Households that cook every day want to clear plate scraps at the sink, but local rules keep ground solids out of the sewer. They need an under-sink food waste disposer that grinds scraps under running water, holds the solids back and lets the user empty them by hand without tools. It takes vegetable waste, leftovers and small poultry bones, for a few minutes several times a day. Hands are wet, so it must run only while the user deliberately keeps it running, and a jam must not leave it burning out. It must not shake a thin steel sink. One person should be able to fit it or take it down by hand once the sink fitting is in place.

The maker is a household-appliance firm with plastics moulding, presswork, machining, welding and assembly lines. Its regular suppliers cover castings, rubber, wire, tube, sheet metal, springs, surface finishing, motors and electrical parts.

| Target | Value |
|---|---|
| Yearly volume | 30,000 |
| Supply | 220 V, 60 Hz, earthed 10 A socket |
| Shaft power | 1/2 hp class (373 W) |
| Sink | hole 89 to 90 mm, 0.8 to 12 mm thick |
| Depth below sink top | 420 mm at most |
| Grinder width, drain connection apart | 230 mm at most |
| Any separate unit on the cupboard floor, hoses apart | within 250 x 250 x 220 mm high |
| Mass, complete | 7.5 kg at most |
| Grinding chamber | 0.7 litre or more |
| Solids held between emptyings | 0.6 litre or more |
| Held back | pieces thicker than 1.5 mm |
| Load on the sink fitting | 250 N, down or up |
| Pressure with a blocked drain | 0.2 bar |
| Drain hose | 38 mm bore |
| Force to fit or open | 200 N per hand at most |
| Factory cost | 70 US dollars at most |
| Standards | IEC 60335-2-16, CISPR 14-1 |

## Design

**1. Loads to design for**

At 2,600 rpm (272 rad/s), 373 W is 1.4 N m. A jam is worse: I take 10 N m at stall. The fitting sees 250 N, though the complete product weighs only 64 N. At 0.2 bar, a lid sealed on a 172 mm bore is pushed up with 0.02 MPa x π x 86² = 465 N.

**2. Solids go beside the grinder, not inside it**

A 0.6 litre basket could ring the motor inside the 230 mm limit, about 20 mm deep. It would have to be drawn down past the motor, with standing water above live parts. I put a canister on the cupboard floor instead, joined by a 38 mm hose, and its basket lifts straight out.

**3. A light motor, coupled directly**

An induction motor of this power weighs about 5 kg or more. With 3.5 kg of other parts, that breaks the 7.5 kg limit. A permanent-magnet motor on rectified mains weighs 3 kg. Driving the disc directly saves the cost of a gearbox.

**4. Grinding without blades**

Fixed blades stall on bone and endanger fingers. Two loose stainless lugs on a 123 mm disc rub food against a slotted ring instead.
- The ring has a 125 mm bore, so the disc clears it by 1 mm.
- Its 24 slots are 4 mm wide, tilted 25 degrees, and fall in the running direction, so their edges drive food down.
- A toothed breaker ring above stops food riding round.
- The disc is 2 mm thick on a 4 mm drive bar. Together they weigh about 0.24 kg; a plain 6 mm disc would weigh 0.56 kg.
- Bar and disc both fit the shaft's two flats.

**5. Keeping a jam and the water in their places**

The hopper is PP with 30% glass. Twelve moulded keys hold the grind ring: 10 N m / 63 mm / 12 is 13 N each, or 3 MPa on the 1.5 x 2.9 mm above each key's lead-in. Crush ribs take up moulding scatter.

Slurry falls through about 2.6 mm behind the ring into an aluminium end bell. I choose metal there because it carries the motor, holds the shaft seal and is earthed through the motor's bare flange. A 3 mm O-ring squeezed to 2.3 mm closes the joint. Rubber slingers lie above and below the shaft seal, and three grooves lead any leak outside the motor.

**6. Hanging it without shaking the sink**

Three lifting screws would need a tool and a third hand. A rigid bayonet would pass vibration on. So a zinc ring turns on a rubber cushion stretched into the sink flange.
- The hopper's two lugs first rest on low ledges, which frees both hands.
- Turning the ring lifts them 2.8 mm over a crest, then lets them drop 0.5 mm into a hollow. Full travel is 55 degrees.
- The cushion seals, damps and holds the lock. It presses with an estimated 300 N, so a 250 N pull does not part the joint.
- Each lug is 10 mm wide and 6 mm thick. On the crest the cushion is squeezed by 2.4 mm instead of 1.9 and presses with about 380 N; with a 250 N pull, each lug carries 315 N up to 3.7 mm from its root. At 4 mm thick that would be 315 x 3.7 / (10 x 4² / 6) = 44 MPa, or 70 with a factor of 1.6 for the notch, against a strength of 80. At 6 mm it is 31.
- Once locked, the cushion's 300 N and the product's 64 N stay on the lugs: 182 N each, or 182 x 3.7 / (10 x 6² / 6) x 1.6 = 18 MPa. For lasting load in warm water I allow a quarter of the strength, 20 MPa.
- Lugs so thick leave the ring's ledges 3.2 mm high and its crests 6 mm, so a rail reaching 9 mm up behind them stiffens the ring across its windows.
- The motor runs anticlockwise from above, so its starting kick drives the lugs towards the locked stop. A sudden jam kicks them the other way; a jam trial must show that the hollow holds them.

**7. One fitting for thin and thick sinks**

The flange's thread is 85.2 mm across and passes an 89 mm hole. A drawn steel flange would need a separate thread. To hold cost I mould the flange and cover its visible face with 0.5 mm stainless steel. The nut keeps a full turn engaged on a 12 mm sink.

**8. A canister that opens by hand**

The polypropylene body has its inlet above the basket's rim and its outlet near the floor. The stainless basket seats all round in a cone, so water cannot bypass its 300 slots of 1 x 19 mm, about 5,600 mm² open. Six lid lugs turn 30 degrees under a welded lock ring. A squeezed O-ring would grip the lid hard, so I use a lip that pressure spreads.

**9. Wet hands and live parts**

A sealed momentary foot switch keeps hands off the mains and stops the motor when the foot lifts. The motor draws 470 W / (220 V x 0.83) = 2.6 A, so a 3 A manual-reset protector suits it; the motor has its own thermal cut-out. Wiring sits in a flame-retardant box whose mouth lies inside the motor's drip rim. Two ABS shells cover the grinder.

**Making 30,000 a year**

- Injection moulding: shells, wiring box, hopper, flange, nut, tailpipe and canister parts. It asks for draft and even walls. Hose spigots draw from unsplit steel, so no seam runs under a hose.
- Die casting: end bell, then machined and powder coated, with the motor's seats left bare for earthing; mounting ring, polished and chromed, with ledges placed so that no slide is needed.
- Pressing: disc, bar, breaker ring and clamp plate. The grind ring is punched flat, rolled and welded; basket and trim cap are drawn.
- Investment casting: swivel lugs, for their thick nose and thin tail.
- Compression moulding: cushion, splash guard and lid seal. Flat gaskets and slingers are die-cut.
- Heading and bending: rivets and basket handle.

**Bought in**

Motor, rectifier, suppressor, protector, foot switch, cord and plug, shaft seal, O-ring, hose, clamps, strain relief, earth lug, washers and screws. Most M4 screws are one length, 12 mm.

**Order of assembly**

1. Press the shaft seal into the end bell; fit the motor through it under a sleeve, with a slinger on each side; lay the O-ring in its groove.
2. Rivet lugs, disc and bar together; bolt them to the shaft.
3. Put breaker ring and grind ring in the hopper; screw the hopper down.
4. Fit outlet gasket, tailpipe and clamp plate.
5. Wire up, close the box, pass the lower shell over the cord and screw it on; snap on the upper shell.
6. Assemble the sink fitting; drop in the splash guard and lock the mount.
7. Weld the lock ring to the canister; fit hose, basket, seal and lid.

**Check against the brief**

- Volume: not shown. The processes suit it, but cycle times and tool lives have still to be worked out.
- Supply and power: met by the motor's rating, at 2.6 A.
- Sink: met. The thread clears an 89 mm hole and the nut's one turn is engaged at 0.8 and 12 mm, with under 1 mm to spare at 12.
- Depth: met, 377 mm.
- Grinder width: met, 204 mm.
- Floor unit: met as drawn, about 208 x 225 x 195 mm. To be checked again with the inlet valve, which may add 25 mm at the back.
- Mass: met, 6.5 kg.
- Chamber: met, about 0.9 litre.
- Solids: met, 0.78 litre below the basket's shoulder.
- Held back: met, with 1 mm slots, though thin strips can pass lengthways.
- Emptying by hand: not met when the basket is clogged. A clogged basket backs water up to the sink. Turning the lid would then let it burst out over the user, so before release the canister's inlet needs a full-bore hand valve that bars the lid from turning while open. It adds cost and must keep the floor unit within 250 mm. The valve's seat and how its lever reaches the lid have still to be worked out; the drawing lacks the valve.
- 250 N on the fitting: met at the lugs by the sums in section 6, and at the nut's thread, where an upward load adds 250 x 3.5 / (278 x 2.4² / 6) = 3 MPa. The hold of the cushion's 2 mm bead in the flange is yet to be calculated. The weak spot found so far is the hopper's lug roots, at an estimated 31 MPa on the crest against a strength of 80, and 18 MPa lasting against the 20 I allow. If they broke, the grinder would drop, so before release a long hanging trial in warm water must confirm it.
- 0.2 bar: to be tested. It pushes each hose end with only 23 N, but the plain spigots rely on their clamps.
- Hose: met, 38.2 mm spigots.
- Hand force: to be tested. Locking takes an estimated 14 N m with soap, about 110 N per hand; dry it is 25 N m, about 195 N, with no real margin, so the ring needs longer ears. The lid's force must be measured too.
- Fitting by hand: not met at the hose. Its worm-drive clamps need a tool; thumb-screw clamps must replace them.
- Jam: not shown. The protector's trip time must be checked against what the motor and the 10 A switch bear at stall.
- Shaking: not shown. The cushion's resonance must lie well below the motor's 43 Hz.
- Bones and daily use: to be tested, with the motor's short-time rating agreed with its supplier.
- Cost: not costed; a priced parts list is due before release. The moulded flange, direct drive and slide-free mounting ring serve it.
- Standards: to be tested, above all brush noise to CISPR 14-1.

I also accept a low, sloped snap between the shells, which eases moulding and service but is no strong catch, and about 0.16 litre of water left below the canister's outlet.

design.py (build123d, millimetres) builds the pieces and their assembly, and ends with product, the parts list, where each made piece names the folder of its shop programs. Its other words: bodies: what moves as one, the first standing still; joins: how the copies of a body hold; joints: a tree, each at 0 in the pose drawn; after: joints that move first; holds_by: the pair that keeps a setting, or hand, or load; stops: copies that meet at the end of a range; cables: drawn only; order: each copy with the way it comes from, and how far; show: about six seconds of the product at work; comes_out: pulls right out; yearly: how many are made in a year; spec: the ratings, loads, sizes and flows of such a product; turn: leaves its place by turning; lead: screwed in along its way. Part 1 of 2:

FILE: design.py
"""Food waste disposer, 1/2 hp, with its sink mount and a solids trap."""
from math import acos, copysign, cos, radians, sin, tan

from build123d import *


TURN = -19
POSE = Rot(0, 0, TURN)
DRAFT = 1
SLOPE = tan(radians(DRAFT))
WALL = 2.4  # of the mouldings
GATE_FLAT = 0.7  # a flat so deep sinks a gate's vestige where another piece covers it
UP = (Align.CENTER, Align.CENTER, Align.MIN)
DOWN = (Align.CENTER, Align.CENTER, Align.MAX)

# Heights above the floor. Profiles are lists of (radius, height) or (radius, height, corner radius).
SEAM_Z = 191.5  # lower edge of the upper shell
DECK_Z = 210  # joint of end bell and hopper
MOUNT_Z = 301.5  # underside of the mounting ring
NECK_Z = 313.5  # top of the hopper
FLANGE_Z = 317  # foot of the sink flange
NUT_Z = 375  # top of the support nut

LAP = 6  # the upper shell's band laps over the lower shell
BEAD_R, BEAD_Z = 100.8, SEAM_Z + LAP / 2  # snap bead; both its flanks slope, so that the band's groove strips off its core
FLOOR_Z, FOOT_R = 4.5, 63
CUP = [(52.5, FLOOR_Z), (64, FLOOR_Z), (74.3, 13.5, 5), (82.1, 153.5, 2), (99.6, 166, 4), (100.2, SEAM_Z + LAP)]
DOME = [(101, LAP + 1), (100.3, 27.5, 1.5), (93.6, 32.5, 1), (92.8, 50, 95), (86.5, 66.3, 2), (75.8, 72.5, 1), (74.3, 87.5, 60),
        (65.4, 102.2, 1), (62.3, 102.2), (62.1, 103.8), (54.7, 103.8), (54.5, 105.5), (51, 105.5)]
BAND = [(98.6, LAP), (100.25, LAP), (100.3, 4.6), (100.85, 3.5), (100.9, 2.5), (100.3, 1.8), (100.35, 0.8), (100.8, 0), (102.1, 0, 0.4), (102, LAP + 0.4, 0.5)]
RECESS_W, RECESS_H, RECESS_Y, RECESS_EDGE, SILL_Z = 26, 59.5, 53.5, 2, 26
CORD_NOTCH_W, CORD_NOTCH_H = 18, 26
PIPE_NOTCH_W = 42
LUG_NOTCH_W = 24
POST_R, POSTS, POST_AT, POST_BORE = 90, 3, 30, 9  # wells for the shell screws
POST_Z = DECK_Z - 12

# End bell, from its top face
BELL_RIM_R, BELL_RIM_T, BOLT_TAB_W = 76, 3.5, 14
CHAMBER_R = 66.7  # of trough and hopper where they meet: slurry falls freely behind the grind ring
ORING_D, ORING_CORD, GROOVE_W, GROOVE_H, TONGUE_H = 140, 3, 4, 4, 1.7  # the O-ring lies in the groove; the hopper's tongue centres in it and squeezes the ring by 23%
ORING_R = (ORING_D + ORING_CORD) / 2
BELL_FLOOR, BELL_BASE, BELL_FOOT = -37.5, -41, -54
PILOT_D, PILOT_Z = 36, -34  # takes the motor's bearing nose
WEEPS, WEEP_D = 3, 5  # grooves down the pilot: what passes the seal drips off the motor's flange
SEAL_D, SEAL_W, SEAL_Z = 26, 7, -19  # seat of a 15 x 26 x 7 shaft seal, DIN 3760
SHAFT_D, SHAFT_FLATS, SHAFT_HOLE, HUB_Z = 15, 10, 18, SEAL_Z + 3
SLINGER_D, SLINGER_T, SLINGER_Z = 26, 2, (PILOT_Z + 0.5, HUB_Z + 0.6)  # one throws a leak off the shaft, the other keeps grit off the seal
TROUGH = [(SHAFT_HOLE / 2, HUB_Z), (16, HUB_Z, 2), (16.6, -27, 2), (22.9, -32, 2), (23.4, BELL_FLOOR, 1.5), (63, BELL_FLOOR, 2), (CHAMBER_R, 0)]
RESTS, REST_AT, REST_Z = 3, 4, -1.8  # ribs just under three teeth of the grind ring keep it on its keys
BOLT_R, BOLTS, BOLT_BOSS = 80, 6, 9  # hopper screws
MOTOR_BOLT_R, MOTOR_BOLTS, MOTOR_BOLT_AT, MOTOR_TAP, MOTOR_DRILL = 55, 4, 45, 9.5, 12
OUTLET_Z, OUTLET_Y, OUTLET_BORE, OUTLET_FACE, OUTLET_SCREW_X, OUTLET_TAP, OUTLET_DRILL = -23, 78, 31, 42, 27, 11, 14  # the port's lowest line lies under the floor
PIPE_Z = DECK_Z + OUTLET_Z
GASKET_T, GASKET_GAP = 2, 1.6  # drawn free; the clamp plate bottoms on its bosses at this gap
PIPE_D, PIPE_L, PIPE_NOSE, PIPE_FLANGE_T = 38.2, 57, 4, 2.5  # plain ends, as on 1 1/2 in drain tube, for clamped 38 mm hose
CLAMP_Y, CLAMP_T, CLAMP_HOLE, CLAMP_R, CLAMP_END_R = OUTLET_Y + GASKET_GAP + PIPE_FLANGE_T, 3, 40.4, 25, 7
M4_CLEAR, M5_CLEAR = 4.5, 5.5

# Grinding parts
RING_R, RING_T, RING_H, RING_GAP, RING_Z = 62.5, 1.5, 24.5, 0.2, REST_Z + 0.3
SLOTS, SLOT_W, SLOT_H, SLOT_LEAN = 24, 4, 16.5, -25  # the slots fall in the running direction, so their edges drive food down
BREAKER_R, BREAKER_T, TEETH, TOOTH_W, TOOTH_L = 57, 2, 12, 9, 6
RING_TOP = RING_Z + RING_H
SEAT_R, SEAT_H = RING_R + RING_T + 0.25, RING_TOP + BREAKER_T  # the grind ring is pressed into the hopper and holds the breaker ring against a shoulder
CRUSH_RIBS, CRUSH_AT, CRUSH_R, CRUSH = 12, 5, 1, 0.15  # the seat is clear; the ring grips by crushing these ribs, which take up the moulding's scatter
KEYS, KEY_AT, KEY_W, KEY_H = 12, 15, 6, 4  # keys in the hopper share a jam's torque on both rings
BAR_Z, BAR_T, BAR_W = DECK_Z + 1, 4, 24
PLATE_D, PLATE_T = 123, 2
PLATE_Z = BAR_Z + BAR_T + PLATE_T  # top of the turntable
NOTCHES, NOTCH_D, DRAINS, DRAIN_D, DRAIN_R = 36, 4, 12, 4, 51
KEYHOLE_PLAY = 0.15
RIVET_R, RIVET_D, RIVET_HOLE = 37, 6, 6.2
SHOULDER_D, SHOULDER_H, RIVET_HEAD_D, RIVET_HEAD_H, RIVET_TAIL_D, RIVET_TAIL_H = 8, 4, 14, 2.5, 9, 2.5
LUG_W, LUG_T, LUG_H, LUG_REACH, LUG_NOSE, LUG_STEP, LUG_SLIDE = 18, 3.5, 12, 24, 10, 12, 3

# Hopper, from the deck
HOPPER_WALL, HOPPER_RIM_T, GUSSET_H, HOPPER_H = 3, 4.5, 16, NECK_Z - DECK_Z
HOPPER = [(69.7, HOPPER_RIM_T), (69.5, 16.5, 2), (67.2, 19, 2), (67.1, SEAT_H + 1.5, 2), (65, SEAT_H + 3.5, 2), (63.5, 52, 15), (50.7, 76, 4), (50.4, 89, 1),
          (46.5, 90.5, 1), (46.3, HOPPER_H)]
GUARD_R, GUARD_T, THROAT_R, GUARD_SLITS = 40, 2.5, 35, 8
GUARD = [(GUARD_R - 0.1, 0), (GUARD_R - 0.2, 6.7), (38.5, 6.7), (36.5, GUARD_T), (33.5, GUARD_T, 2), (10, -6.5), (10, -8.5), (32.5, 0)]
CATCH_R, CATCH_W, CATCH_AT = 50, 10, -3  # the two lugs that the mounting ring grips
CATCH_LEAD, CATCH_RISE, CATCH_ROOT = 2.5, 0.7, 1  # lead-ins at the ramps' slope keep the load off a lug's ends; its root is rounded

# Mounting ring, from its underside
EAR_Z, EAR_X, EAR_W, EAR_H, EAR_T, EAR_FLOOR = 1.5, 66, 25, 17, 3.8, 5.8
COLLAR_Z, COLLAR_R, MOUNT_H = 17, 47.3, 27.3
LEDGE_R, LEDGE_Z, CREST_Z = 47.7, 3.2, 6  # low enough for hopper lugs 6 mm thick
MOUNT = [(50.7, 0), (52.5, 0), (52.6, EAR_Z), (52.2, 20.5, 1), (47.2, 20.5), (47, MOUNT_H, 0.8), (41.8, MOUNT_H), (41.9, 25), (45, 25), (45.2, COLLAR_Z),
         (COLLAR_R, COLLAR_Z), (47.6, 18.2), (50.3, 18.2, 0.5)]
WINDOW_X = (-24, 19.5)
DETENT = 0.5  # the lugs drop so far behind the crest when locked
CAM = [(WINDOW_X[0], CREST_Z - DETENT), (-14, CREST_Z - DETENT), (-12, CREST_Z), (-6, CREST_Z), (4, LEDGE_Z), (15, LEDGE_Z), (17, LEDGE_Z + 0.5), (WINDOW_X[1], LEDGE_Z - 0.6)]
MOUNT_AT, LOCK, UNLOCK = 2, 18, -37

# Sink flange, from its foot; it passes an 89 mm (3 1/2 in) sink hole
FLANGE_R, TUBE_R, BORE_R, SHOULDER_Z, FLANGE_H = 56.5, 41.2, 38, 62, 64.5
THREAD_R, THREAD_ROOT, PITCH, THREAD_Z, THREAD_TURNS = 42.6, 41.3, 3, 29.5, 9
GROOVE_R, GROOVE_Z = 39.2, (4.5, 9.5)  # holds the cushion, which seals on the seamless lip below it
FLANGE_AT = -88
CUSHION_SQUEEZE, CUSHION_STRETCH, TRIM_T = 2.4, 0.6, 0.5
TRIM = [(FLANGE_R + TRIM_T, -4.4), (FLANGE_R + TRIM_T, -0.3, 1.5), (BORE_R - TRIM_T, TRIM_T, 5), (BORE_R - TRIM_T, -8.5)]
TRIM_LIP = [(FLANGE_R - 0.6, -4), (FLANGE_R + TRIM_T, -2.9, 1)]  # the skirt's end, rolled under the shoulder after fitting
WASHER_BORE, FIBRE_D, FIBRE_T, SINK_GASKET_D, SINK_GASKET_T = 86, 112, 1.5, 110, 4  # the gasket is drawn free; the nut squeezes it to 2.5
NUT_R, NUT_BORE_R, NUT_RIM_R, NUT_RIM_T, NUT_H, NUT_AT = 49, 45.6, 59, 2.5, 18, 57
NUT_THREAD_Z = FLANGE_Z + THREAD_Z + PITCH * (5 + NUT_AT / 360) - NUT_Z
NUT_RIBS, NUT_RIB_AT, NUT_RIB_R = 6, 8, 57
NUT_WINDOWS, NUT_WINDOW_W, NUT_WINDOW_H, NUT_WINDOW_Z = (-27, -6, 27), 9, 2.4, -7.5
NUT_ARROW_Y, NUT_ARROW_Z = -17.5, -11.5  # a sunk arrow shows which way up it goes
NUT_TRAVEL = 17

# Motor and wiring
MOTOR_D, MOTOR_L, MOTOR_FLANGE_D, MOTOR_FLANGE_T = 96, 106, 124, 4
DRIP_RIM_H = 4  # the motor's can reaches down past the wiring box's joint and sheds water
MOTOR_Z = DECK_Z + BELL_FOOT
REAR_Z = MOTOR_Z - MOTOR_L
BOX_W, BOX_L, BOX_H, BOX_CORNER, BOX_WALL, BOX_SCREW_X, BOX_EAR_T = 60, 86, 48.5, 19, 2, 37.5, 3
BOX_DRAIN_D, BOX_DRAIN_X = 3, 22
RECTIFIER_Y, RECTIFIER_W, RECTIFIER_H, TAB_XY, TAB_L = 24, 28.5, 11, 9, 10  # 18 clear of the protector's tabs, for their push-on ends
EARTH_XY, MOTOR_TABS = (-18, -24), [(18, -18), (18, -28)]
SUPPRESSOR_XY, SUPPRESSOR_W, SUPPRESSOR_L, SUPPRESSOR_H, SUPPRESSOR_EAR, SUPPRESSOR_EAR_T = (21, 19), 12, 24, 16, 6, 1  # from its screw, beside the brush terminals
SUPPRESSOR_LEADS = (-26, -10)
REAR_HOLES, REAR_TAP, TAG_T, LOCK_WASHER_T = [(0, RECTIFIER_Y), EARTH_XY, SUPPRESSOR_XY, (BOX_SCREW_X, 0), (-BOX_SCREW_X, 0)], 13, 0.75, 0.9
RESET_Z, RESET_W, RESET_H, RESET_L, RESET_STROKE = 34.5, 13, 17, 26, 2
CORD_Z, CORD_D, BUSH_D, BUSH_FLATS, BUSH_GRIP = 12, 6.8, 12, 10.8, 2.4  # double-D hole of a strain relief bushing
SWITCH_XY, SWITCH_W, SWITCH_L, PEDAL_Z, PEDAL_SWING = (-115, 210), 65, 100, 22, 4.5  # foot switch, from the pedal's pin
GLAND_X, GLAND_Y, GLAND_Z = 14, -20, 10
PLUG_XY, PLUG_D, PLUG_L = (-45, 255), 39.5, 62
TOE_W, TOE_Y = 21, 50.6

# Solids trap
TRAP_XY = (77, 464)
TRAP_H, LOCK_RING_Z, LOCK_RING_T = 173, 171, 4.4
MELT_H = 0.6  # the rim is moulded so much taller, and spin welding melts it down
FLASH_W, FLASH_Z, FLASH_LIP = (0.55, 0.8), 0.7, 0.3  # the lock ring's groove bellies out on both sides and traps the flash
TRAP = [(0, 0), (72.4, 0, 14), (74.2, 96, 10), (87.8, 135, 20), (88.5, 163.5, 1), (95.4, 164, 3), (95.6, TRAP_H)]
INLET_Z, INLET_Y, DRAIN_Z, DRAIN_Y, PORT_L = 134, 122, 30, 106, 52  # both at the back
LOCK_RING_R, LOCK_RING_BORE_R, TAB_AT = 102.5, 87.2, -32
LID_Z, LID_R, LID_AT, LID_OPEN = LOCK_RING_Z + LOCK_RING_T, 98, 12, 30
LID = [(LID_R, 2.8), (83, 3.2, 8), (55, 9, 3), (51, -9, 6), (0, -9)]
SKIRT_R, SKIRT_BORE_R, SKIRT_H, LAND_R = 82.6, 79.4, 23, 85.3
LID_GROOVE_R, LID_GROOVE_W, LID_GROOVE_Z = 81.6, 6.6, -14.5  # holds the seal, from its upper wall; skimmed, so that no seam crosses it
LID_SEAL = [(LID_GROOVE_R - 0.3, 0), (84.8, 0, 0.5), (86.5, -5.4, 0.3), (85.3, -5.8, 0.3), (83.9, -2.2), (83.1, -2.2), (82.9, -6.4), (LID_GROOVE_R - 0.3, -6.4)]
LID_LUGS, LID_LUG_R, LID_LUG_FLAT = 6, 91.2, 83.5  # the lugs are the corners of a hexagon, which two slides can form
RIDGE_L, RIDGE_W, RIDGE_H, RIDGE_BLEND, DIMPLE_X = 193, 14, 20, 2, 88
BASKET_Z, BASKET_R, BASKET_H, BASKET_T = 113, 66, 70, 0.8
BASKET = [(0, -BASKET_H), (BASKET_R, -BASKET_H, 6), (BASKET_R, -11, 3), (74.45, -9, 3), (77.59, 0)]  # its lip seats all round in the trap's cone
SIEVE_W, SIEVE_L, SIEVE_PITCH, SIEVE_COLUMNS, SIEVE_ROWS = 1, 19, 3, 25, (-53, -31.5)  # four fields of slots in the wall
SIEVE_RINGS = [(25, 30), (47.5, 70)]  # (radius, count) of the slots in the floor
WIRE_D, HANDLE_H, HANDLE_LAP, HANDLE_BEND, HANDLE_AT = 4, 30, 32, 12, 45
HANDLE_X = BASKET_R - BASKET_T - WIRE_D / 2
HOSE_D, HOSE_BORE, HOSE_LAP, HOSE_BEND = 45, 38, 28, 60  # led round the trap: it is long enough for a grinder that hangs under its sink
HOSE_START = POSE * Pos(0, OUTLET_Y + GASKET_GAP + PIPE_L, PIPE_Z)
HOSE_END = Pos(TRAP_XY[0], TRAP_XY[1] + INLET_Y, INLET_Z)


def section(*corners, plane=Plane.XZ):
    """A closed profile; a third number rounds that corner."""
    with BuildSketch(plane) as sketch:
        Polygon(*[c[:2] for c in corners], align=None)
        for c in corners:
            if len(c) > 2:
                fillet(sketch.vertices().sort_by_distance(c[:2])[0], c[2])
    return sketch.sketch


def inner(corners, wall):
    """The other side of a wall that lies to the left of an open profile."""
    points = [Vector(c[:2]) for c in corners]
    ways = [(b - a).normalized() for a, b in zip(points, points[1:])]
    moved = []
    for corner, point, u, v in zip(corners, points, ways[:1] + ways, ways + ways[-1:]):
        point += Vector(0, 0, wall).cross(u + v) / (1 + u.dot(v))
        moved.append((point.X, point.Y, *[max(r - wall * copysign(1, u.cross(v).Z), 0.5) for r in corner[2:]]))
    return moved


def walled(corners, wall):
    return section(*corners, *inner(corners, wall)[::-1])


def filled(corners):
    """The solid of revolution between an open profile and the axis."""
    with BuildPart() as body:
        revolve(section(*[(0, corners[0][1])] * (corners[0][0] > 0), *corners, *[(0, corners[-1][1])] * (corners[-1][0] > 0)), Axis.Z)
    return body.part


def arch(width, mouth, crown, y0, y1):
    """A round-ended notch from y0 to y1 that widens toward its mouth."""
    half = width / 2
    centre = crown - copysign(half, crown - mouth)
    flare = abs(centre - mouth) * SLOPE
    with BuildPart() as notch:
        with BuildSketch(Plane.XZ.offset(-y0)):
            with BuildLine():
                sides = Polyline((-half, centre), (-half - flare, mouth), (half + flare, mouth), (half, centre))
                TangentArc(sides @ 1, sides @ 0, tangent=sides % 1)
            make_face()
        extrude(amount=y1 - y0, dir=(0, 1, 0))
    return notch.part


def polar(radius, count, start=0):
    return [(radius * cos(radians(start + 360 * k / count)), radius * sin(radians(start + 360 * k / count))) for k in range(count)]


def helix(corners, z, turns=1):
    """A thread's section, swept along a right-hand helix that starts on +x at height z."""
    with BuildPart() as thread:
        sweep(section(*[(r, z + h) for r, h in corners]), Edge.make_helix(PITCH, PITCH * turns, THREAD_R, (0, 0, z)), is_frenet=True)
    return thread.part


def washer(outside, bore, thickness):
    with BuildPart() as ring:
        Cylinder(outside / 2, thickness, align=UP)
        Hole(bore / 2)
    return ring.part


def recess(grow=0):
    with BuildPart() as room:
        add(arch(RECESS_W + 2 * grow, -1, RECESS_H + grow, -90, -RECESS_Y + 1))
        split(bisect_by=Plane((0, -RECESS_Y, 0), z_dir=(0, -1, -SLOPE)))
    return room.part


def cord_notch():
    return arch(CORD_NOTCH_W, -1, CORD_NOTCH_H, 45, 90)


def screw_wells():
    with BuildPart() as wells:
        with Locations((0, 0, POST_Z - 3)), PolarLocations(POST_R, POSTS, POST_AT):
            Cone(POST_BORE / 2 + 0.45, POST_BORE / 2, 45, align=DOWN)
            Cylinder(M4_CLEAR / 2, 6)
    return wells.part


def make_lower_shell():
    with BuildPart() as hollow:
        add(filled([(CUP[0][0], 0), *inner(CUP, WALL)[:-1], (CUP[-1][0] - WALL, POST_Z + 1)]))
        add(recess(WALL), mode=Mode.SUBTRACT)
    with BuildPart() as posts:
        with Locations((0, 0, POST_Z)), PolarLocations(POST_R, POSTS, POST_AT):
            Cone(POST_BORE / 2 + 2.1, POST_BORE / 2 + 1.6, 48, align=DOWN)
        with BuildSketch(Plane.XY.offset(SEAM_Z)):
            with PolarLocations(POST_R + 6, POSTS, POST_AT):
                Rectangle(8, 1.4)  # ties each post to the wall
        extrude(amount=-35, taper=-0.6)
        add(filled([*inner(CUP, WALL / 2), (POST_R + 8, POST_Z + 1)]), mode=Mode.INTERSECT)
    with BuildPart() as foot:
        add(arch(RECESS_W + 2 * WALL, -1, RECESS_H + WALL, -60, -45))  # the sill behind the recess
        sill = [(t - RECESS_Y - z * SLOPE, z) for t, z in ((-1, FLOOR_Z), (WALL, FLOOR_Z), (WALL, SILL_Z), (-1, SILL_Z))]
        extrude(section(*sill, plane=Plane.YZ), RECESS_W, both=True, mode=Mode.INTERSECT)
        revolve(section((FOOT_R - 2.1, 0), (FOOT_R - 0.2, 0), (FOOT_R, FLOOR_Z + 2), (FOOT_R - 2.3, FLOOR_Z + 2)), Axis.Z)
        add(recess(), mode=Mode.SUBTRACT)
    with BuildPart() as shell:
        add(filled(CUP))
        add(recess(), mode=Mode.SUBTRACT)
        fillet(shell.edges().sort_by_distance((0, -POST_R, RECESS_H))[0], RECESS_EDGE)
        add(hollow.part, mode=Mode.SUBTRACT)
        add([posts.part, foot.part])
        revolve(section((99.9, BEAD_Z - 1.45), (BEAD_R, BEAD_Z - 0.4), (BEAD_R, BEAD_Z + 0.3), (99.9, BEAD_Z + 1.8)), Axis.Z)
        split(bisect_by=Plane.YZ.offset(BEAD_R - GATE_FLAT), keep=Keep.BOTTOM)
        add([cord_notch(), screw_wells(), arch(PIPE_NOTCH_W, POST_Z + 1, PIPE_Z - PIPE_NOTCH_W / 2, 90, 110)], mode=Mode.SUBTRACT)
    return shell.part


def make_upper_shell():
    with BuildPart() as shell:
        revolve(section(*BAND, *DOME, *inner(DOME, WALL)[::-1]), Axis.Z)
        add(arch(PIPE_NOTCH_W, -PIPE_NOTCH_W, PIPE_Z + PIPE_NOTCH_W / 2 - SEAM_Z, 90, 110), mode=Mode.SUBTRACT)
        with BuildSketch(Plane.XY.offset(DOME[-1][1] + 1)):  # notches in the collar, under the hopper's lugs
            Circle(54.9)
            Rectangle(LUG_NOTCH_W, 120, rotation=CATCH_AT, mode=Mode.INTERSECT)
        extrude(amount=-8, mode=Mode.SUBTRACT)
    return shell.part


def rim_outline(with_posts=False):
    with BuildSketch() as outline:
        Circle(BELL_RIM_R)
        with PolarLocations(BOLT_R - 5, BOLTS):
            SlotCenterToCenter(10, BOLT_TAB_W)
        if with_posts:
            with PolarLocations(POST_R - 10, POSTS, POST_AT):
                SlotCenterToCenter(20, 12)
    return outline.sketch


def outlet_bore():
    with BuildPart() as bore:
        with Locations(Location((0, OUTLET_Y + 1, OUTLET_Z), (90, 0, 0))):
            Cone(OUTLET_BORE / 2, OUTLET_BORE / 2 - 0.7, 19, align=UP)
    return bore.part


def seal_groove():
    near, far = ORING_R - GROOVE_W / 2, ORING_R + GROOVE_W / 2
    return section((near - 0.25, 0), (near, -GROOVE_H, 0.5), (far, -GROOVE_H, 0.5), (far + 0.25, 0))

def weep_grooves():
    with BuildPart() as grooves:
        with Locations((0, 0, BELL_BASE)), PolarLocations(PILOT_D / 2, WEEPS):
            Cone(WEEP_D / 2 + 0.4, WEEP_D / 2, PILOT_Z - BELL_BASE, align=UP)
    return grooves.part

def bell_casting():
    """The end bell without its screw holes."""
    with BuildPart() as trough:
        revolve(section((0, HUB_Z), *TROUGH[1:], (0, 0)), Axis.Z)
        with BuildSketch(Plane.XY.offset(REST_Z)):
            with PolarLocations(RING_R + 3, RESTS, REST_AT):
                Rectangle(6, 2)
        extrude(amount=BELL_FLOOR, taper=-1.5, mode=Mode.SUBTRACT)
    with BuildPart() as bell:
        extrude(rim_outline(with_posts=True), -BELL_RIM_T, taper=3)
        add(filled([(65.8, BELL_BASE, 3), (69, -GROOVE_H - 3, 1.5), (BELL_RIM_R - 0.7, -GROOVE_H - 2.5, 1.5), (BELL_RIM_R - 0.4, -1)]))
        with PolarLocations(BOLT_R, BOLTS):
            Cone(4, 4.4, BOLT_BOSS, align=DOWN)
        with PolarLocations(POST_R, POSTS, POST_AT):
            Cone(4.2, 4.7, DECK_Z - POST_Z, align=DOWN)
        with BuildSketch(Plane.XY.offset(-1)):
            with PolarLocations(POST_R - 14, POSTS, POST_AT):
                Rectangle(26, 3.4)  # a rib under each arm
        extrude(amount=-9, taper=3)
        with Locations((0, 0, BELL_FOOT)), PolarLocations(MOTOR_BOLT_R, MOTOR_BOLTS, MOTOR_BOLT_AT):
            Cone(5, 5.5, BELL_BASE - BELL_FOOT + 1, align=UP)
        with Locations(Location((0, OUTLET_Y, OUTLET_Z), (90, 0, 0))):
            Cone(OUTLET_FACE / 2 - 0.8, OUTLET_FACE / 2, 24, align=UP)
        with Locations(Location((0, CLAMP_Y, OUTLET_Z), (90, 0, 0))), GridLocations(2 * OUTLET_SCREW_X, 1, 2, 1):
            Cone(4, 4.8, 27, align=UP)
        with BuildSketch(Plane.XZ.offset(1 - OUTLET_Y)):
            with Locations((0, OUTLET_Z)):
                Rectangle(2 * OUTLET_SCREW_X, 2.4)  # ties the screw bosses to the outlet
            with Locations((0, -7)):
                Rectangle(26, 5)  # and the outlet to the rim
        extrude(amount=20, taper=-2)
        revolve(seal_groove(), Axis.Z, mode=Mode.SUBTRACT)
        add([trough.part, outlet_bore(), weep_grooves()], mode=Mode.SUBTRACT)
        add(filled([(PILOT_D / 2, BELL_BASE), (PILOT_D / 2, PILOT_Z), (PILOT_D / 2 - 1, PILOT_Z), (SEAL_D / 2 + 0.6, SEAL_Z - SEAL_W - 2), (SEAL_D / 2, SEAL_Z - SEAL_W - 0.3),
                    (SEAL_D / 2, SEAL_Z), (SHAFT_HOLE / 2, SEAL_Z), (SHAFT_HOLE / 2, 0)]), mode=Mode.SUBTRACT)
        with BuildSketch(Plane.XY.offset(BELL_FLOOR - 1)):
            with Locations((-18, 45)):
                Rectangle(3.6, 22)  # steers the slurry to the outlet
        extrude(amount=11, taper=3)
    return bell.part


def make_end_bell():
    with BuildPart() as bell:
        add(bell_casting())
        with Locations(*polar(BOLT_R, BOLTS), *polar(POST_R, POSTS, POST_AT)):
            Cylinder(2, DECK_Z - POST_Z, align=DOWN, mode=Mode.SUBTRACT)  # M4
        with Locations((0, 0, BELL_FOOT)), PolarLocations(MOTOR_BOLT_R, MOTOR_BOLTS, MOTOR_BOLT_AT):
            Cylinder(2.5, MOTOR_TAP, align=UP, mode=Mode.SUBTRACT)  # M5, blind under the wet floor
            Cylinder(2.1, MOTOR_DRILL, align=UP, mode=Mode.SUBTRACT)
        with Locations(Location((0, CLAMP_Y, OUTLET_Z), (90, 0, 0))), GridLocations(2 * OUTLET_SCREW_X, 1, 2, 1):
            Cylinder(2, OUTLET_TAP, align=UP, mode=Mode.SUBTRACT)  # M4
            Cylinder(1.65, OUTLET_DRILL, align=UP, mode=Mode.SUBTRACT)
    return bell.part


def make_hopper():
    lug_z, slot_top, tongue = MOUNT_Z + CREST_Z - DECK_Z, RING_Z + SLOT_H, GROOVE_W / 2 - 0.05
    room = inner(HOPPER, HOPPER_WALL)
    with BuildPart() as hopper:
        extrude(rim_outline(), HOPPER_RIM_T, taper=DRAFT)
        add(filled(HOPPER))
        with BuildPart() as gussets:  # carry the screws' pull across the seal groove
            with BuildSketch(Plane.XY.offset(HOPPER_RIM_T - 0.5)):
                with PolarLocations(BOLT_R - 7, BOLTS), GridLocations(1, BOLT_TAB_W - 2.4, 1, 2):
                    Rectangle(15, 1.7)
            extrude(amount=GUSSET_H, taper=0.6)
            add(filled([(BOLT_R + 2, HOPPER_RIM_T - 1), (68, GUSSET_H + 1)]), mode=Mode.INTERSECT)
        with BuildPart() as lugs:
            revolve(section((45, lug_z - 0.05), (CATCH_R, lug_z + 0.05), (CATCH_R - 0.1, HOPPER_H), (45, HOPPER_H)), Axis.Z)
            with BuildSketch(Plane.XY.offset(lug_z - 1)):
                Rectangle(CATCH_W, 120, rotation=CATCH_AT)
            extrude(amount=8, taper=DRAFT, mode=Mode.INTERSECT)
            for under in lugs.faces().sort_by(Axis.Z)[:2]:
                chamfer(under.edges().sort_by(SortBy.LENGTH)[:2], CATCH_LEAD, CATCH_RISE, reference=under)
        fillet(hopper.edges(Select.NEW).filter_by_position(Axis.Z, lug_z - 1, HOPPER_H - 1), CATCH_ROOT)
        with BuildSketch(Plane.XY.offset(70)):
            with Locations((3, -51.6)):
                Rectangle(7, 3.6)  # key in the upper shell's notch
        extrude(amount=17.5, taper=DRAFT)
        add(filled([(CHAMBER_R, 0), (CHAMBER_R - 0.2, slot_top - 0.5), (SEAT_R, slot_top + 2), (SEAT_R, SEAT_H), (62.05, SEAT_H), *room[5:-1], (43.3, HOPPER_H - 2 * GUARD_T, 1),
                    (THROAT_R, HOPPER_H - 2 * GUARD_T), (THROAT_R, HOPPER_H - GUARD_T), (GUARD_R, HOPPER_H - GUARD_T), (GUARD_R + 0.1, HOPPER_H)]), mode=Mode.SUBTRACT)
        half, tip = KEY_W / 2 - 0.05, RING_TOP - KEY_H + 0.3
        key = [(half, SEAT_H + 0.5), (half - 0.05, tip + 0.8), (half - 0.6, tip)]  # with a lead-in
        key = extrude(section(*key, *[(-y, z) for y, z in key[::-1]], plane=Plane.YZ.offset(RING_R)), 2.5, dir=(1, 0, 0), mode=Mode.PRIVATE)
        with PolarLocations(0, KEYS, KEY_AT):
            add(key)
        with PolarLocations(RING_R + RING_T - CRUSH + CRUSH_R, CRUSH_RIBS, CRUSH_AT):
            add(filled([(0.3, slot_top + 2.1), (CRUSH_R, slot_top + 3.5), (CRUSH_R, SEAT_H + 0.5)]))
        revolve(section((ORING_R - tongue - 0.1, 0), (ORING_R - tongue, -TONGUE_H), (ORING_R + tongue, -TONGUE_H), (ORING_R + tongue + 0.1, 0)), Axis.Z)
        with PolarLocations(BOLT_R, BOLTS):
            Hole(M4_CLEAR / 2)
    return hopper.part


def slot_corners():
    """One slanted slot of the grind ring, as (along the ring, up)."""
    half, lean = SLOT_W / 2 / cos(radians(SLOT_LEAN)), tan(radians(SLOT_LEAN))
    return [(x + (z - SLOT_H / 2) * lean, z, *r) for x, z, *r in ((-half, -1), (half, -1), (half, SLOT_H, 1.8), (-half, SLOT_H, 1.8))]


def make_grind_ring():
    middle = RING_R + RING_T / 2
    with BuildPart() as ring:
        add(washer(2 * (RING_R + RING_T), 2 * RING_R, RING_H))
        slot = extrude(section(*slot_corners(), plane=Plane.YZ.offset(middle)), 2, both=True, mode=Mode.PRIVATE)
        with PolarLocations(0, SLOTS, 180 / SLOTS):
            add(slot, mode=Mode.SUBTRACT)
        with Locations((0, 0, RING_H)), PolarLocations(middle, KEYS, KEY_AT):
            Box(4, KEY_W, KEY_H, align=DOWN, mode=Mode.SUBTRACT)
        with Locations((middle, RING_GAP / 2, 0)):
            Box(4, RING_GAP, RING_H, align=UP, mode=Mode.SUBTRACT)  # welded seam
    return ring.part


def make_breaker_ring():
    with BuildPart() as ring:
        with BuildSketch():
            Circle(RING_R + RING_T - CRUSH - 0.1)
            Circle(BREAKER_R, mode=Mode.SUBTRACT)
            with PolarLocations(BREAKER_R, TEETH):  # raked teeth stop food riding round
                add(section((1, -TOOTH_W / 2), (1, TOOTH_W / 2), (-TOOTH_L, 1.5 - TOOTH_W / 2), (-TOOTH_L, -TOOTH_W / 2), plane=Plane.XY))
            with PolarLocations(RING_R + RING_T, KEYS, KEY_AT):
                Rectangle(2 * RING_T + 0.4, KEY_W, mode=Mode.SUBTRACT)
        extrude(amount=BREAKER_T)
    return ring.part


def keyed_holes():
    """The double-D hole for the shaft and the two rivet holes."""
    with BuildSketch() as holes:
        Circle((SHAFT_D + KEYHOLE_PLAY) / 2)
        Rectangle(2 * SHAFT_D, SHAFT_FLATS + KEYHOLE_PLAY, mode=Mode.INTERSECT)
        with PolarLocations(RIVET_R, 2):
            Circle(RIVET_HOLE / 2)
    return holes.sketch


def make_turntable():
    with BuildPart() as plate:
        with BuildSketch():
            Circle(PLATE_D / 2)
            with PolarLocations(PLATE_D / 2, NOTCHES):
                Circle(NOTCH_D / 2, mode=Mode.SUBTRACT)
            with PolarLocations(DRAIN_R, DRAINS, 180 / DRAINS):
                Circle(DRAIN_D / 2, mode=Mode.SUBTRACT)
            add(keyed_holes(), mode=Mode.SUBTRACT)
        extrude(amount=PLATE_T)
    return plate.part


def make_drive_bar():
    with BuildPart() as bar:
        with BuildSketch():
            SlotCenterToCenter(2 * RIVET_R, BAR_W)
            add(keyed_holes(), mode=Mode.SUBTRACT)
        extrude(amount=BAR_T)
    return bar.part


def make_swivel_lug():
    with BuildPart() as lug:
        with BuildSketch():
            Circle(LUG_W / 2)
            add(section((0, -LUG_W / 2), (LUG_STEP, -LUG_W / 2, 8), (LUG_REACH, -LUG_NOSE / 2, 1), (LUG_REACH, LUG_NOSE / 2, 1), (LUG_STEP, LUG_W / 2, 8), (0, LUG_W / 2), plane=Plane.XY))
            with Locations((LUG_SLIDE / 2, 0)):
                SlotCenterToCenter(LUG_SLIDE, SHOULDER_D + 0.4, mode=Mode.SUBTRACT)
        extrude(amount=LUG_H)
        extrude(section((-LUG_W, LUG_T), (LUG_STEP, LUG_T, 1), (LUG_STEP + 4, LUG_H), (-LUG_W, LUG_H)), LUG_W, both=True, mode=Mode.SUBTRACT)
    return lug.part


def rivet_head():
    return [(SHOULDER_D / 2, 0), (SHOULDER_D / 2, SHOULDER_H), (RIVET_HEAD_D / 2, SHOULDER_H), (RIVET_HEAD_D / 2, SHOULDER_H + RIVET_HEAD_H - 0.8),
            (RIVET_HEAD_D / 2 - 0.8, SHOULDER_H + RIVET_HEAD_H)]


def make_rivet():
    grip = PLATE_T + BAR_T
    with BuildPart() as rivet:
        add(filled([(RIVET_D / 2, -grip), (RIVET_D / 2, 0), *rivet_head()]))
        with Locations((0, 0, -grip)):
            Cylinder(RIVET_TAIL_D / 2, RIVET_TAIL_H, align=DOWN)  # upset under the drive bar
    return rivet.part


def spigot(length):
    """A hose spigot along +z that ends at z = 0; it draws from an unsplit sleeve, so that no seam runs under the hose."""
    return filled([(PIPE_D / 2 + length * SLOPE * 0.6, -length), (PIPE_D / 2, -PIPE_NOSE), (PIPE_D / 2 - 0.4, 0)])


def spigot_bore(length):
    return filled([(PIPE_D / 2 - WALL - length * SLOPE * 0.55, -length), (PIPE_D / 2 - WALL + 0.4, 0)])


def make_tailpipe():
    seat = OUTLET_FACE / 2 - 0.8
    with BuildPart() as pipe:
        with BuildSketch():
            Circle(CLAMP_R)
            with PolarLocations(OUTLET_SCREW_X, 2):
                Circle(4.3, mode=Mode.SUBTRACT)  # keyed between the screw bosses
        extrude(amount=PIPE_FLANGE_T)
        revolve(section((seat, 0), (seat + 0.1, -1.2), (seat + 1.5, -1.2), (seat + 1.6, 0)), Axis.Z)  # centres the gasket
        with Locations((0, 0, PIPE_L)):
            add(spigot(PIPE_L))
            add(spigot_bore(PIPE_L), mode=Mode.SUBTRACT)
    return pipe.part


def make_outlet_gasket():
    return washer(OUTLET_FACE - 2, OUTLET_BORE + 1.5, GASKET_T)


def make_slinger():
    return washer(SLINGER_D, SHAFT_D - 0.6, SLINGER_T)  # stretched on the shaft


def make_clamp_plate():
    with BuildPart() as plate:
        with BuildSketch():
            Circle(CLAMP_R)
            SlotCenterToCenter(2 * OUTLET_SCREW_X, 2 * CLAMP_END_R)
            fillet([v for v in vertices() if abs(v.Y) > 1 and abs(v.X) < CLAMP_R], 4)
            Circle(CLAMP_HOLE / 2, mode=Mode.SUBTRACT)
            with PolarLocations(OUTLET_SCREW_X, 2):
                Circle(M4_CLEAR / 2, mode=Mode.SUBTRACT)
        extrude(amount=CLAMP_T)
    return plate.part


def make_splash_guard():
    with BuildPart() as guard:
        revolve(section(*GUARD), Axis.Z)
        with PolarLocations(18, GUARD_SLITS):
            Box(26, 1.4, 20, mode=Mode.SUBTRACT)
    return guard.part


def make_cushion():
    foot, top = FLANGE_Z - NECK_Z, MOUNT_Z + 25 - NECK_Z
    bore, bead, lip = TUBE_R - CUSHION_STRETCH, GROOVE_R - CUSHION_STRETCH, CUSHION_SQUEEZE / 2
    with BuildPart() as cushion:  # drawn free: it is stretched on the flange, squeezed between hopper and ring, and bulges to fill the collar
        revolve(section((bore, 0), (42, 0), (42.5, -lip), (44.3, -lip), (44.8, 0), (46.9, 0.5, 1.2), (46.9, 4, 1.5), (44, 4.9),
                        (43.9, top + lip), (42, top + lip), (41.3, top), (bead, top), (bead, foot + GROOVE_Z[0] + 0.3), (bore, foot + GROOVE_Z[0])), Axis.Z)
    return cushion.part


def cam_window(floor):
    """Both cam windows, outside the collar and above the given floor line."""
    (x0, z0), (x1, z1) = floor[0], floor[-1]
    lean = lambda z: (z - CREST_Z) * SLOPE * 1.5
    corners = [(x0 - lean(z0), z0), *floor[1:-1], (x1 + lean(z1), z1), (x1 + lean(MOUNT_H), MOUNT_H), (x0 - lean(MOUNT_H), MOUNT_H)]
    with BuildPart() as windows:
        one = extrude(section(*corners), 60, dir=(0, -1, 0), mode=Mode.PRIVATE)
        with PolarLocations(0, 2):
            add(one)
        add(filled([(LEDGE_R + 0.3, -1), (LEDGE_R, CREST_Z), (COLLAR_R, COLLAR_Z), (47.2, 20.5), (47.2, MOUNT_H)]), mode=Mode.SUBTRACT)
    return windows.part


def make_mounting_ring():
    with BuildPart() as ledges:
        add(cam_window([(WINDOW_X[0], 0), (WINDOW_X[1], 0)]))
        with BuildSketch():
            Rectangle(54, 120)
            Circle(51.5, mode=Mode.SUBTRACT)
        extrude(amount=LEDGE_Z + 0.8)  # the ledge runs on past the window's ends
        add(filled([(53.7, 0), (53.8, EAR_Z), (53.6, CREST_Z + 1)]), mode=Mode.INTERSECT)
    with BuildPart() as ears:
        ear = [(EAR_X, EAR_Z), (EAR_X - 0.4, EAR_H, 0.6), (EAR_X - EAR_T, EAR_H, 0.6), (EAR_X - EAR_T - 1.8, EAR_FLOOR, 3.6),
               (53, EAR_FLOOR, 3.6), (51.8, EAR_H), (49, EAR_H), (49, EAR_Z)]
        extrude(section(*ear), EAR_W, both=True)
        mirror(about=Plane.YZ)
        with BuildSketch(Plane.XY.offset(EAR_Z)):
            Rectangle(3 * EAR_X, EAR_W)
        extrude(amount=EAR_H, taper=1.5, mode=Mode.INTERSECT)
        Cylinder(51.3, MOUNT_H, align=UP, mode=Mode.SUBTRACT)
    with BuildPart() as ring:
        revolve(section(*MOUNT), Axis.Z)
        add([ledges.part, ears.part])
        with PolarLocations(52.3, 4, 45):
            Cone(1.5, 1.2, 19.5, align=UP)  # grip ribs
        with PolarLocations(53.3, 2, 98):
            Cone(1.3, 1.2, CREST_Z, align=UP)
        with BuildSketch(Plane.XY.offset(19)):
            with PolarLocations(49.8, 2, 90 + CATCH_AT - MOUNT_AT - LOCK - 6.5):
                Rectangle(3.6, 7)  # the lugs stop here when locked
            with PolarLocations(49.8, 2, 90 + CATCH_AT - MOUNT_AT - UNLOCK + 7.95):
                Rectangle(3.6, 3.6)  # and here when free
        extrude(amount=-19, taper=1.5)
        add(cam_window(CAM), mode=Mode.SUBTRACT)
        revolve(section((50.9, 1), (52.3, 1), (52.2, 9), (51, 9)), Axis.Z)  # a rail behind the ledges stiffens the ring across its windows
    return ring.part


def make_sink_flange():
    low, high = GROOVE_Z
    seat = [(r, FLANGE_H + z, *corner) for r, z, *corner in inner(TRIM, TRIM_T)]
    with BuildPart() as flange:
        revolve(section((BORE_R - 0.55, 0), (TUBE_R - 0.1, 0, 0.5), (TUBE_R, low), (GROOVE_R, low + 0.3), (GROOVE_R, high), (TUBE_R, high + 0.3), (TUBE_R, THREAD_Z + 1.6),
                        (THREAD_R, THREAD_Z + 2), (THREAD_R, SHOULDER_Z - 4), (THREAD_R + 0.1, SHOULDER_Z), (FLANGE_R, SHOULDER_Z), *seat[1:]), Axis.Z)
        split(bisect_by=Plane.YZ.offset(FLANGE_R - GATE_FLAT), keep=Keep.BOTTOM)
        groove = helix([(THREAD_ROOT, -0.4), (THREAD_R + 0.2, -1.25), (THREAD_R + 0.2, 1.25), (THREAD_ROOT, 0.4)], THREAD_Z)
        for turn in range(THREAD_TURNS):
            with Locations((0, 0, turn * PITCH)):
                add(groove, mode=Mode.SUBTRACT)
    return flange.part


def make_trim_cap():
    with BuildPart() as cap:
        revolve(walled([*TRIM_LIP, *TRIM[1:]], TRIM_T), Axis.Z)
    return cap.part


def make_sink_gasket():
    return washer(SINK_GASKET_D, WASHER_BORE, SINK_GASKET_T)


def make_fibre_washer():
    return washer(FIBRE_D, WASHER_BORE, FIBRE_T)


def nut_windows():
    """The three windows and the arrow on the nut's +x side."""
    with BuildPart() as windows:
        with BuildSketch(Plane.YZ.offset(30)):
            with Locations((NUT_ARROW_Y, NUT_ARROW_Z)):
                Polygon((0, 0), (-1.6, -2.8), (-0.5, -2.8), (-0.5, -5), (0.5, -5), (0.5, -2.8), (1.6, -2.8), align=None)
        extrude(amount=35, taper=-0.6)
        Cylinder(NUT_R - 0.6, 2 * NUT_H, mode=Mode.SUBTRACT)
        with BuildSketch(Plane.YZ.offset(30)):
            with Locations(*[(y, NUT_WINDOW_Z) for y in NUT_WINDOWS]):
                Rectangle(NUT_WINDOW_W - 0.4, NUT_WINDOW_H - 0.4)
        extrude(amount=35, taper=-DRAFT)
    return windows.part

def make_support_nut():
    waist = NUT_THREAD_Z + PITCH / 2
    with BuildPart() as nut:
        add(filled([(NUT_R - 0.8, -NUT_H), (NUT_R - 0.3, 0.5 - NUT_H), (NUT_R, -NUT_RIM_T, 1), (NUT_RIM_R - 0.6, -NUT_RIM_T), (NUT_RIM_R, 0.6 - NUT_RIM_T), (NUT_RIM_R, 0)]))
        with BuildSketch(Plane.XY.offset(-1)):
            with PolarLocations(NUT_RIB_R - 5, NUT_RIBS, NUT_RIB_AT):
                RectangleRounded(10, 3, 1)
        extrude(amount=1.5 - NUT_H, taper=DRAFT)
        add(filled([(NUT_BORE_R + 0.1, -NUT_H), (NUT_BORE_R, waist), (NUT_BORE_R + 0.25, 0)]), mode=Mode.SUBTRACT)
        tooth = [(THREAD_ROOT + 0.25, 0.35), (THREAD_R + 0.25, 1.1), (NUT_BORE_R + 0.8, 1.25)]
        add(helix(tooth + [(r, -h) for r, h in tooth[::-1]], NUT_THREAD_Z, 0.97))  # one turn, so that the mould draws straight
        with PolarLocations(0, 2):
            add(nut_windows(), mode=Mode.SUBTRACT)
    return nut.part


def box_wall(side, z):
    """A place on the wiring box's front (-1) or rear (1) wall, z above the floor, looking outward."""
    return Plane((0, side * (BOX_L / 2 - (REAR_Z - z) * SLOPE), z - REAR_Z), (1, 0, 0), (0, side, -SLOPE)).location


def box_room(wall):
    with BuildPart() as room:
        with BuildSketch():
            RectangleRounded(BOX_W - 2 * wall, BOX_L - 2 * wall, BOX_CORNER - wall)
        extrude(amount=wall - BOX_H, taper=DRAFT)
    return room.part


def make_wiring_box():
    with BuildPart() as box:
        add(box_room(0))
        with BuildSketch():
            SlotCenterToCenter(2 * BOX_SCREW_X, 14)
        extrude(amount=-BOX_EAR_T, taper=DRAFT)
        extrude(section((-41, -BOX_H), (-TOE_Y, -BOX_H), (-TOE_Y, 2.5 - BOX_H), (-41, 3 - BOX_H), plane=Plane.YZ), TOE_W / 2, both=True)  # closes the gap under the sill
        add(box_room(BOX_WALL), mode=Mode.SUBTRACT)
        with PolarLocations(BOX_SCREW_X, 2):
            Hole(M4_CLEAR / 2)
        with PolarLocations(BOX_DRAIN_X, 2):
            Hole(BOX_DRAIN_D / 2)
        with Locations(box_wall(-1, RESET_Z)):
            Box(RESET_W + 0.2, RESET_H + 0.2, 8, mode=Mode.SUBTRACT)
        with BuildSketch(box_wall(1, CORD_Z)):
            Circle(BUSH_D / 2)
            Rectangle(BUSH_D, BUSH_FLATS, mode=Mode.INTERSECT)
        extrude(amount=4, both=True, mode=Mode.SUBTRACT)
    return box.part


def trap_ports():
    return [Location((0, y, z), (-90, 0, 0)) for y, z in ((INLET_Y, INLET_Z), (DRAIN_Y, DRAIN_Z))]


def weld_seam():
    """The trap's rim and its flash, as they lie in the lock ring after welding."""
    near, far, belly = TRAP[-1][0] - WALL, TRAP[-1][0], LOCK_RING_Z + FLASH_Z
    return section((near - FLASH_LIP, LOCK_RING_Z), (near - FLASH_W[0], belly), (near, TRAP_H), (far, TRAP_H), (far + FLASH_W[1], belly), (far + FLASH_LIP, LOCK_RING_Z))


def trap_moulding():
    """The trap's body before it is welded."""
    wall = [*TRAP[:-1], (TRAP[-1][0], TRAP_H + MELT_H)]
    with BuildPart() as body:
        add(filled(wall))
        with Locations(*trap_ports()):
            add(spigot(PORT_L))
        add(filled([*inner(wall, WALL)[:-1], (wall[-1][0] - WALL, TRAP_H + 1)]), mode=Mode.SUBTRACT)
        with Locations(*trap_ports()):
            add(spigot_bore(PORT_L), mode=Mode.SUBTRACT)
    return body.part


def make_trap_body():
    with BuildPart() as body:
        add(trap_moulding())
        split(bisect_by=Plane.XY.offset(LOCK_RING_Z), keep=Keep.BOTTOM)
        revolve(weld_seam(), Axis.Z)
    return body.part


def lid_lugs(grow=0):
    with BuildSketch() as lugs:
        RegularPolygon(LID_LUG_FLAT + grow, LID_LUGS, major_radius=False, rotation=180 / LID_LUGS)
        Circle(LID_LUG_R + grow, mode=Mode.INTERSECT)
    return lugs.sketch


def lid_stops():
    """The lugs' flanks meet these when shut and when free."""
    r, width = LID_LUG_R - 0.6, 3
    beside = acos((LID_LUG_FLAT + width / 2) / r) - radians(LID_OPEN / 2)  # from a stop's middle to its ends
    with BuildSketch() as stops:
        with PolarLocations(r * cos(beside), LID_LUGS, LID_OPEN / 2):
            SlotCenterToCenter(2 * r * sin(beside), width, rotation=90)
    return stops.sketch


def make_lock_ring():
    with BuildPart() as ring:
        with BuildSketch():
            Circle(LOCK_RING_R)
            with PolarLocations(LOCK_RING_R - 1, 1, TAB_AT):
                add(section((-4, -19), (15, 0, 11), (-4, 19), plane=Plane.XY))  # a thumb holds the trap here while the lid is turned
            fillet([v for v in vertices() if abs(Vector(v).length - LOCK_RING_R) < 0.1 and v.Y < -1], 8)
            Circle(LOCK_RING_BORE_R, mode=Mode.SUBTRACT)
            add(lid_lugs(0.4), rotation=LID_OPEN, mode=Mode.SUBTRACT)  # the lid's lugs pass here
        extrude(amount=LOCK_RING_T)
        revolve(Pos(0, 0, -LOCK_RING_Z) * weld_seam(), Axis.Z, mode=Mode.SUBTRACT)
        extrude(lid_stops(), -3, taper=DRAFT)
    return ring.part


def ridge_room():
    """The hollow under the lid's ridge."""
    with BuildPart() as room:
        with BuildSketch(Plane.XY.offset(RIDGE_H - WALL)):
            RectangleRounded(RIDGE_L - 2 * WALL, RIDGE_W - 2 * WALL, 2)
        extrude(amount=-RIDGE_H - SKIRT_H, taper=-DRAFT)
        revolve(section((SKIRT_BORE_R - 0.4, -30), (LID_LUG_FLAT + 0.25, -30), (LID_LUG_FLAT + 0.6, RIDGE_H), (SKIRT_BORE_R - 0.7, RIDGE_H)), Axis.Z, mode=Mode.SUBTRACT)
    return room.part


def make_lid():
    lug_top = -LOCK_RING_T - 0.3
    low, high = LID_GROOVE_Z - LID_GROOVE_W, LID_GROOVE_Z
    under = inner(LID, WALL)
    with BuildPart() as lid:
        revolve(section((LID_R, 0.25), (LID_R - 0.1, LID[0][1], 1.2), *LID[1:], *under[:1:-1], (SKIRT_BORE_R - 0.3, 1.5), (SKIRT_BORE_R, -SKIRT_H), (SKIRT_R, -SKIRT_H), (SKIRT_R + 1, low),
                        (LID_GROOVE_R, low), (LID_GROOVE_R, high), (LAND_R, high), (LAND_R, high + 2.2), (SKIRT_R, high + 2.5), (SKIRT_R, 0)), Axis.Z)
        with BuildPart() as ridge:
            with BuildSketch(Plane.XY.offset(RIDGE_H)):
                RectangleRounded(RIDGE_L, RIDGE_W, 3)
            extrude(amount=-RIDGE_H - 12, taper=-DRAFT)
            fillet(ridge.faces().sort_by(Axis.Z)[-1].edges(), 2)
            add(filled([(LID_R + 1, -20), (LID_R + 1, 1.5), *inner(LID, WALL / 2)[1:]]), mode=Mode.SUBTRACT)
        fillet(lid.edges(Select.NEW), RIDGE_BLEND)
        with BuildPart() as lugs:
            revolve(section((SKIRT_R - 1, lug_top - 3.4), (LID_LUG_R + 1, lug_top - 3), (LID_LUG_R + 1, lug_top - 0.1), (SKIRT_R - 1, lug_top + 0.1)), Axis.Z)
            extrude(lid_lugs(), -SKIRT_H, mode=Mode.INTERSECT)
        add(ridge_room(), mode=Mode.SUBTRACT)
        with Locations((0, 0, RIDGE_H)), GridLocations(DIMPLE_X, 1, 3, 1):
            Cone(3, 4, 0.6, align=DOWN, mode=Mode.SUBTRACT)
    return lid.part


def make_lid_seal():
    with BuildPart() as seal:  # drawn free: its lip leans lightly on the trap's bore, and pressure spreads it
        revolve(section(*LID_SEAL), Axis.Z)
    return seal.part


def sieve_field():
    return [((k - (SIEVE_COLUMNS - 1) / 2) * SIEVE_PITCH, z) for k in range(SIEVE_COLUMNS) for z in SIEVE_ROWS]


def make_basket():
    with BuildPart() as basket:
        revolve(walled(BASKET, BASKET_T), Axis.Z)
        split(bisect_by=Plane.XY, keep=Keep.BOTTOM)  # the lip is trimmed level
        with BuildSketch(Plane.XY.offset(-BASKET_H)):
            for radius, count in SIEVE_RINGS:
                with PolarLocations(radius, count):
                    SlotOverall(SIEVE_L, SIEVE_W)
        extrude(amount=2, both=True, mode=Mode.SUBTRACT)
        with BuildSketch(Plane.YZ.offset(BASKET_R + 1)):
            with Locations(*sieve_field()):
                SlotOverall(SIEVE_L, SIEVE_W, rotation=90)
        field = extrude(amount=-15, mode=Mode.PRIVATE)
        with PolarLocations(0, 4):
            add(field, mode=Mode.SUBTRACT)
    return basket.part


def make_basket_handle():
    with BuildPart() as handle:
        with BuildLine(Plane.XZ):
            FilletPolyline((-HANDLE_X, -HANDLE_LAP), (-HANDLE_X, HANDLE_H), (HANDLE_X, HANDLE_H), (HANDLE_X, -HANDLE_LAP), radius=HANDLE_BEND)
        with BuildSketch(Plane.XY.offset(-HANDLE_LAP)):
            with Locations((-HANDLE_X, 0)):
                Circle(WIRE_D / 2)
        sweep()
    return handle.part


# Bought parts

def make_hose():
    start, end, along = HOSE_START.position, HOSE_END.position, Vector(0, HOSE_LAP).rotate(Axis.Z, TURN)
    beside = end + Vector(-2 * HOSE_BEND, 0)
    with BuildPart() as hose:
        with BuildLine():
            Line(start - along, start)
            Spline(start, beside + Vector(0, -INLET_Y, 6), beside, tangents=(along, (0, 1, 0)))
            TangentArc(beside, end, tangent=(0, 1, 0))
            Line(end, end - Vector(0, HOSE_LAP))
        with BuildSketch(Plane(start - along, z_dir=along)):
            Circle(HOSE_D / 2)
            Circle(HOSE_BORE / 2, mode=Mode.SUBTRACT)
        sweep()
    return hose.part


def make_hose_clamp():
    with BuildPart() as clamp:
        Cylinder(HOSE_D / 2 + 0.4, 9)
        with Locations((0, HOSE_D / 2 + 4, 0)):
            Box(14, 9, 11)
            Cylinder(3.5, 24, rotation=(0, 90, 0))
        Hole(HOSE_D / 2 - 0.3)
    return clamp.part


def make_motor_case():
    can, nose = MOTOR_D / 2, PILOT_Z - BELL_FOOT - 0.5
    with BuildPart() as case:
        add(filled([(can - 1.5, -MOTOR_L), (can - 1.5, -MOTOR_L - DRIP_RIM_H), (can, -MOTOR_L - DRIP_RIM_H), (can, -MOTOR_FLANGE_T), (MOTOR_FLANGE_D / 2, -MOTOR_FLANGE_T),
                    (MOTOR_FLANGE_D / 2, 0), (PILOT_D / 2 - 0.02, 0), (PILOT_D / 2 - 0.02, nose - 2, 0.8), (SHAFT_D / 2 + 1.5, nose)]))
        with Locations((0, 0, 12 - MOTOR_L)):
            Cylinder(SHAFT_D / 2 + 0.03, 2 * MOTOR_L, align=UP, mode=Mode.SUBTRACT)
        with Locations((0, 0, 30 - MOTOR_L)):
            Cylinder(32, 60, align=UP, mode=Mode.SUBTRACT)  # room for the armature
        with PolarLocations(MOTOR_BOLT_R, MOTOR_BOLTS, MOTOR_BOLT_AT):
            Hole(M5_CLEAR / 2)
        with Locations((0, 0, -MOTOR_L)):
            with Locations(*REAR_HOLES):
                Cylinder(2, REAR_TAP, align=UP, mode=Mode.SUBTRACT)
            with Locations(*MOTOR_TABS):
                Box(6.3, 0.8, TAB_L, align=DOWN)  # brush terminals
    return case.part


def make_motor_rotor():
    top = PLATE_Z - MOTOR_Z - 0.3
    with BuildPart() as rotor:
        add(filled([(SHAFT_D / 2, 12.1 - MOTOR_L), (SHAFT_D / 2, 31 - MOTOR_L), (31, 31 - MOTOR_L), (31, 89 - MOTOR_L), (SHAFT_D / 2, 89 - MOTOR_L), (SHAFT_D / 2, top - 2), (SHAFT_D / 2 - 1, top)]))
        with Locations((0, 0, BAR_Z - MOTOR_Z)), GridLocations(1, SHAFT_FLATS + 4, 1, 2):
            Box(SHAFT_D, 4, 10, align=UP, mode=Mode.SUBTRACT)
        with Locations((0, 0, top)):
            Cylinder(3, 14, align=DOWN, mode=Mode.SUBTRACT)
    return rotor.part
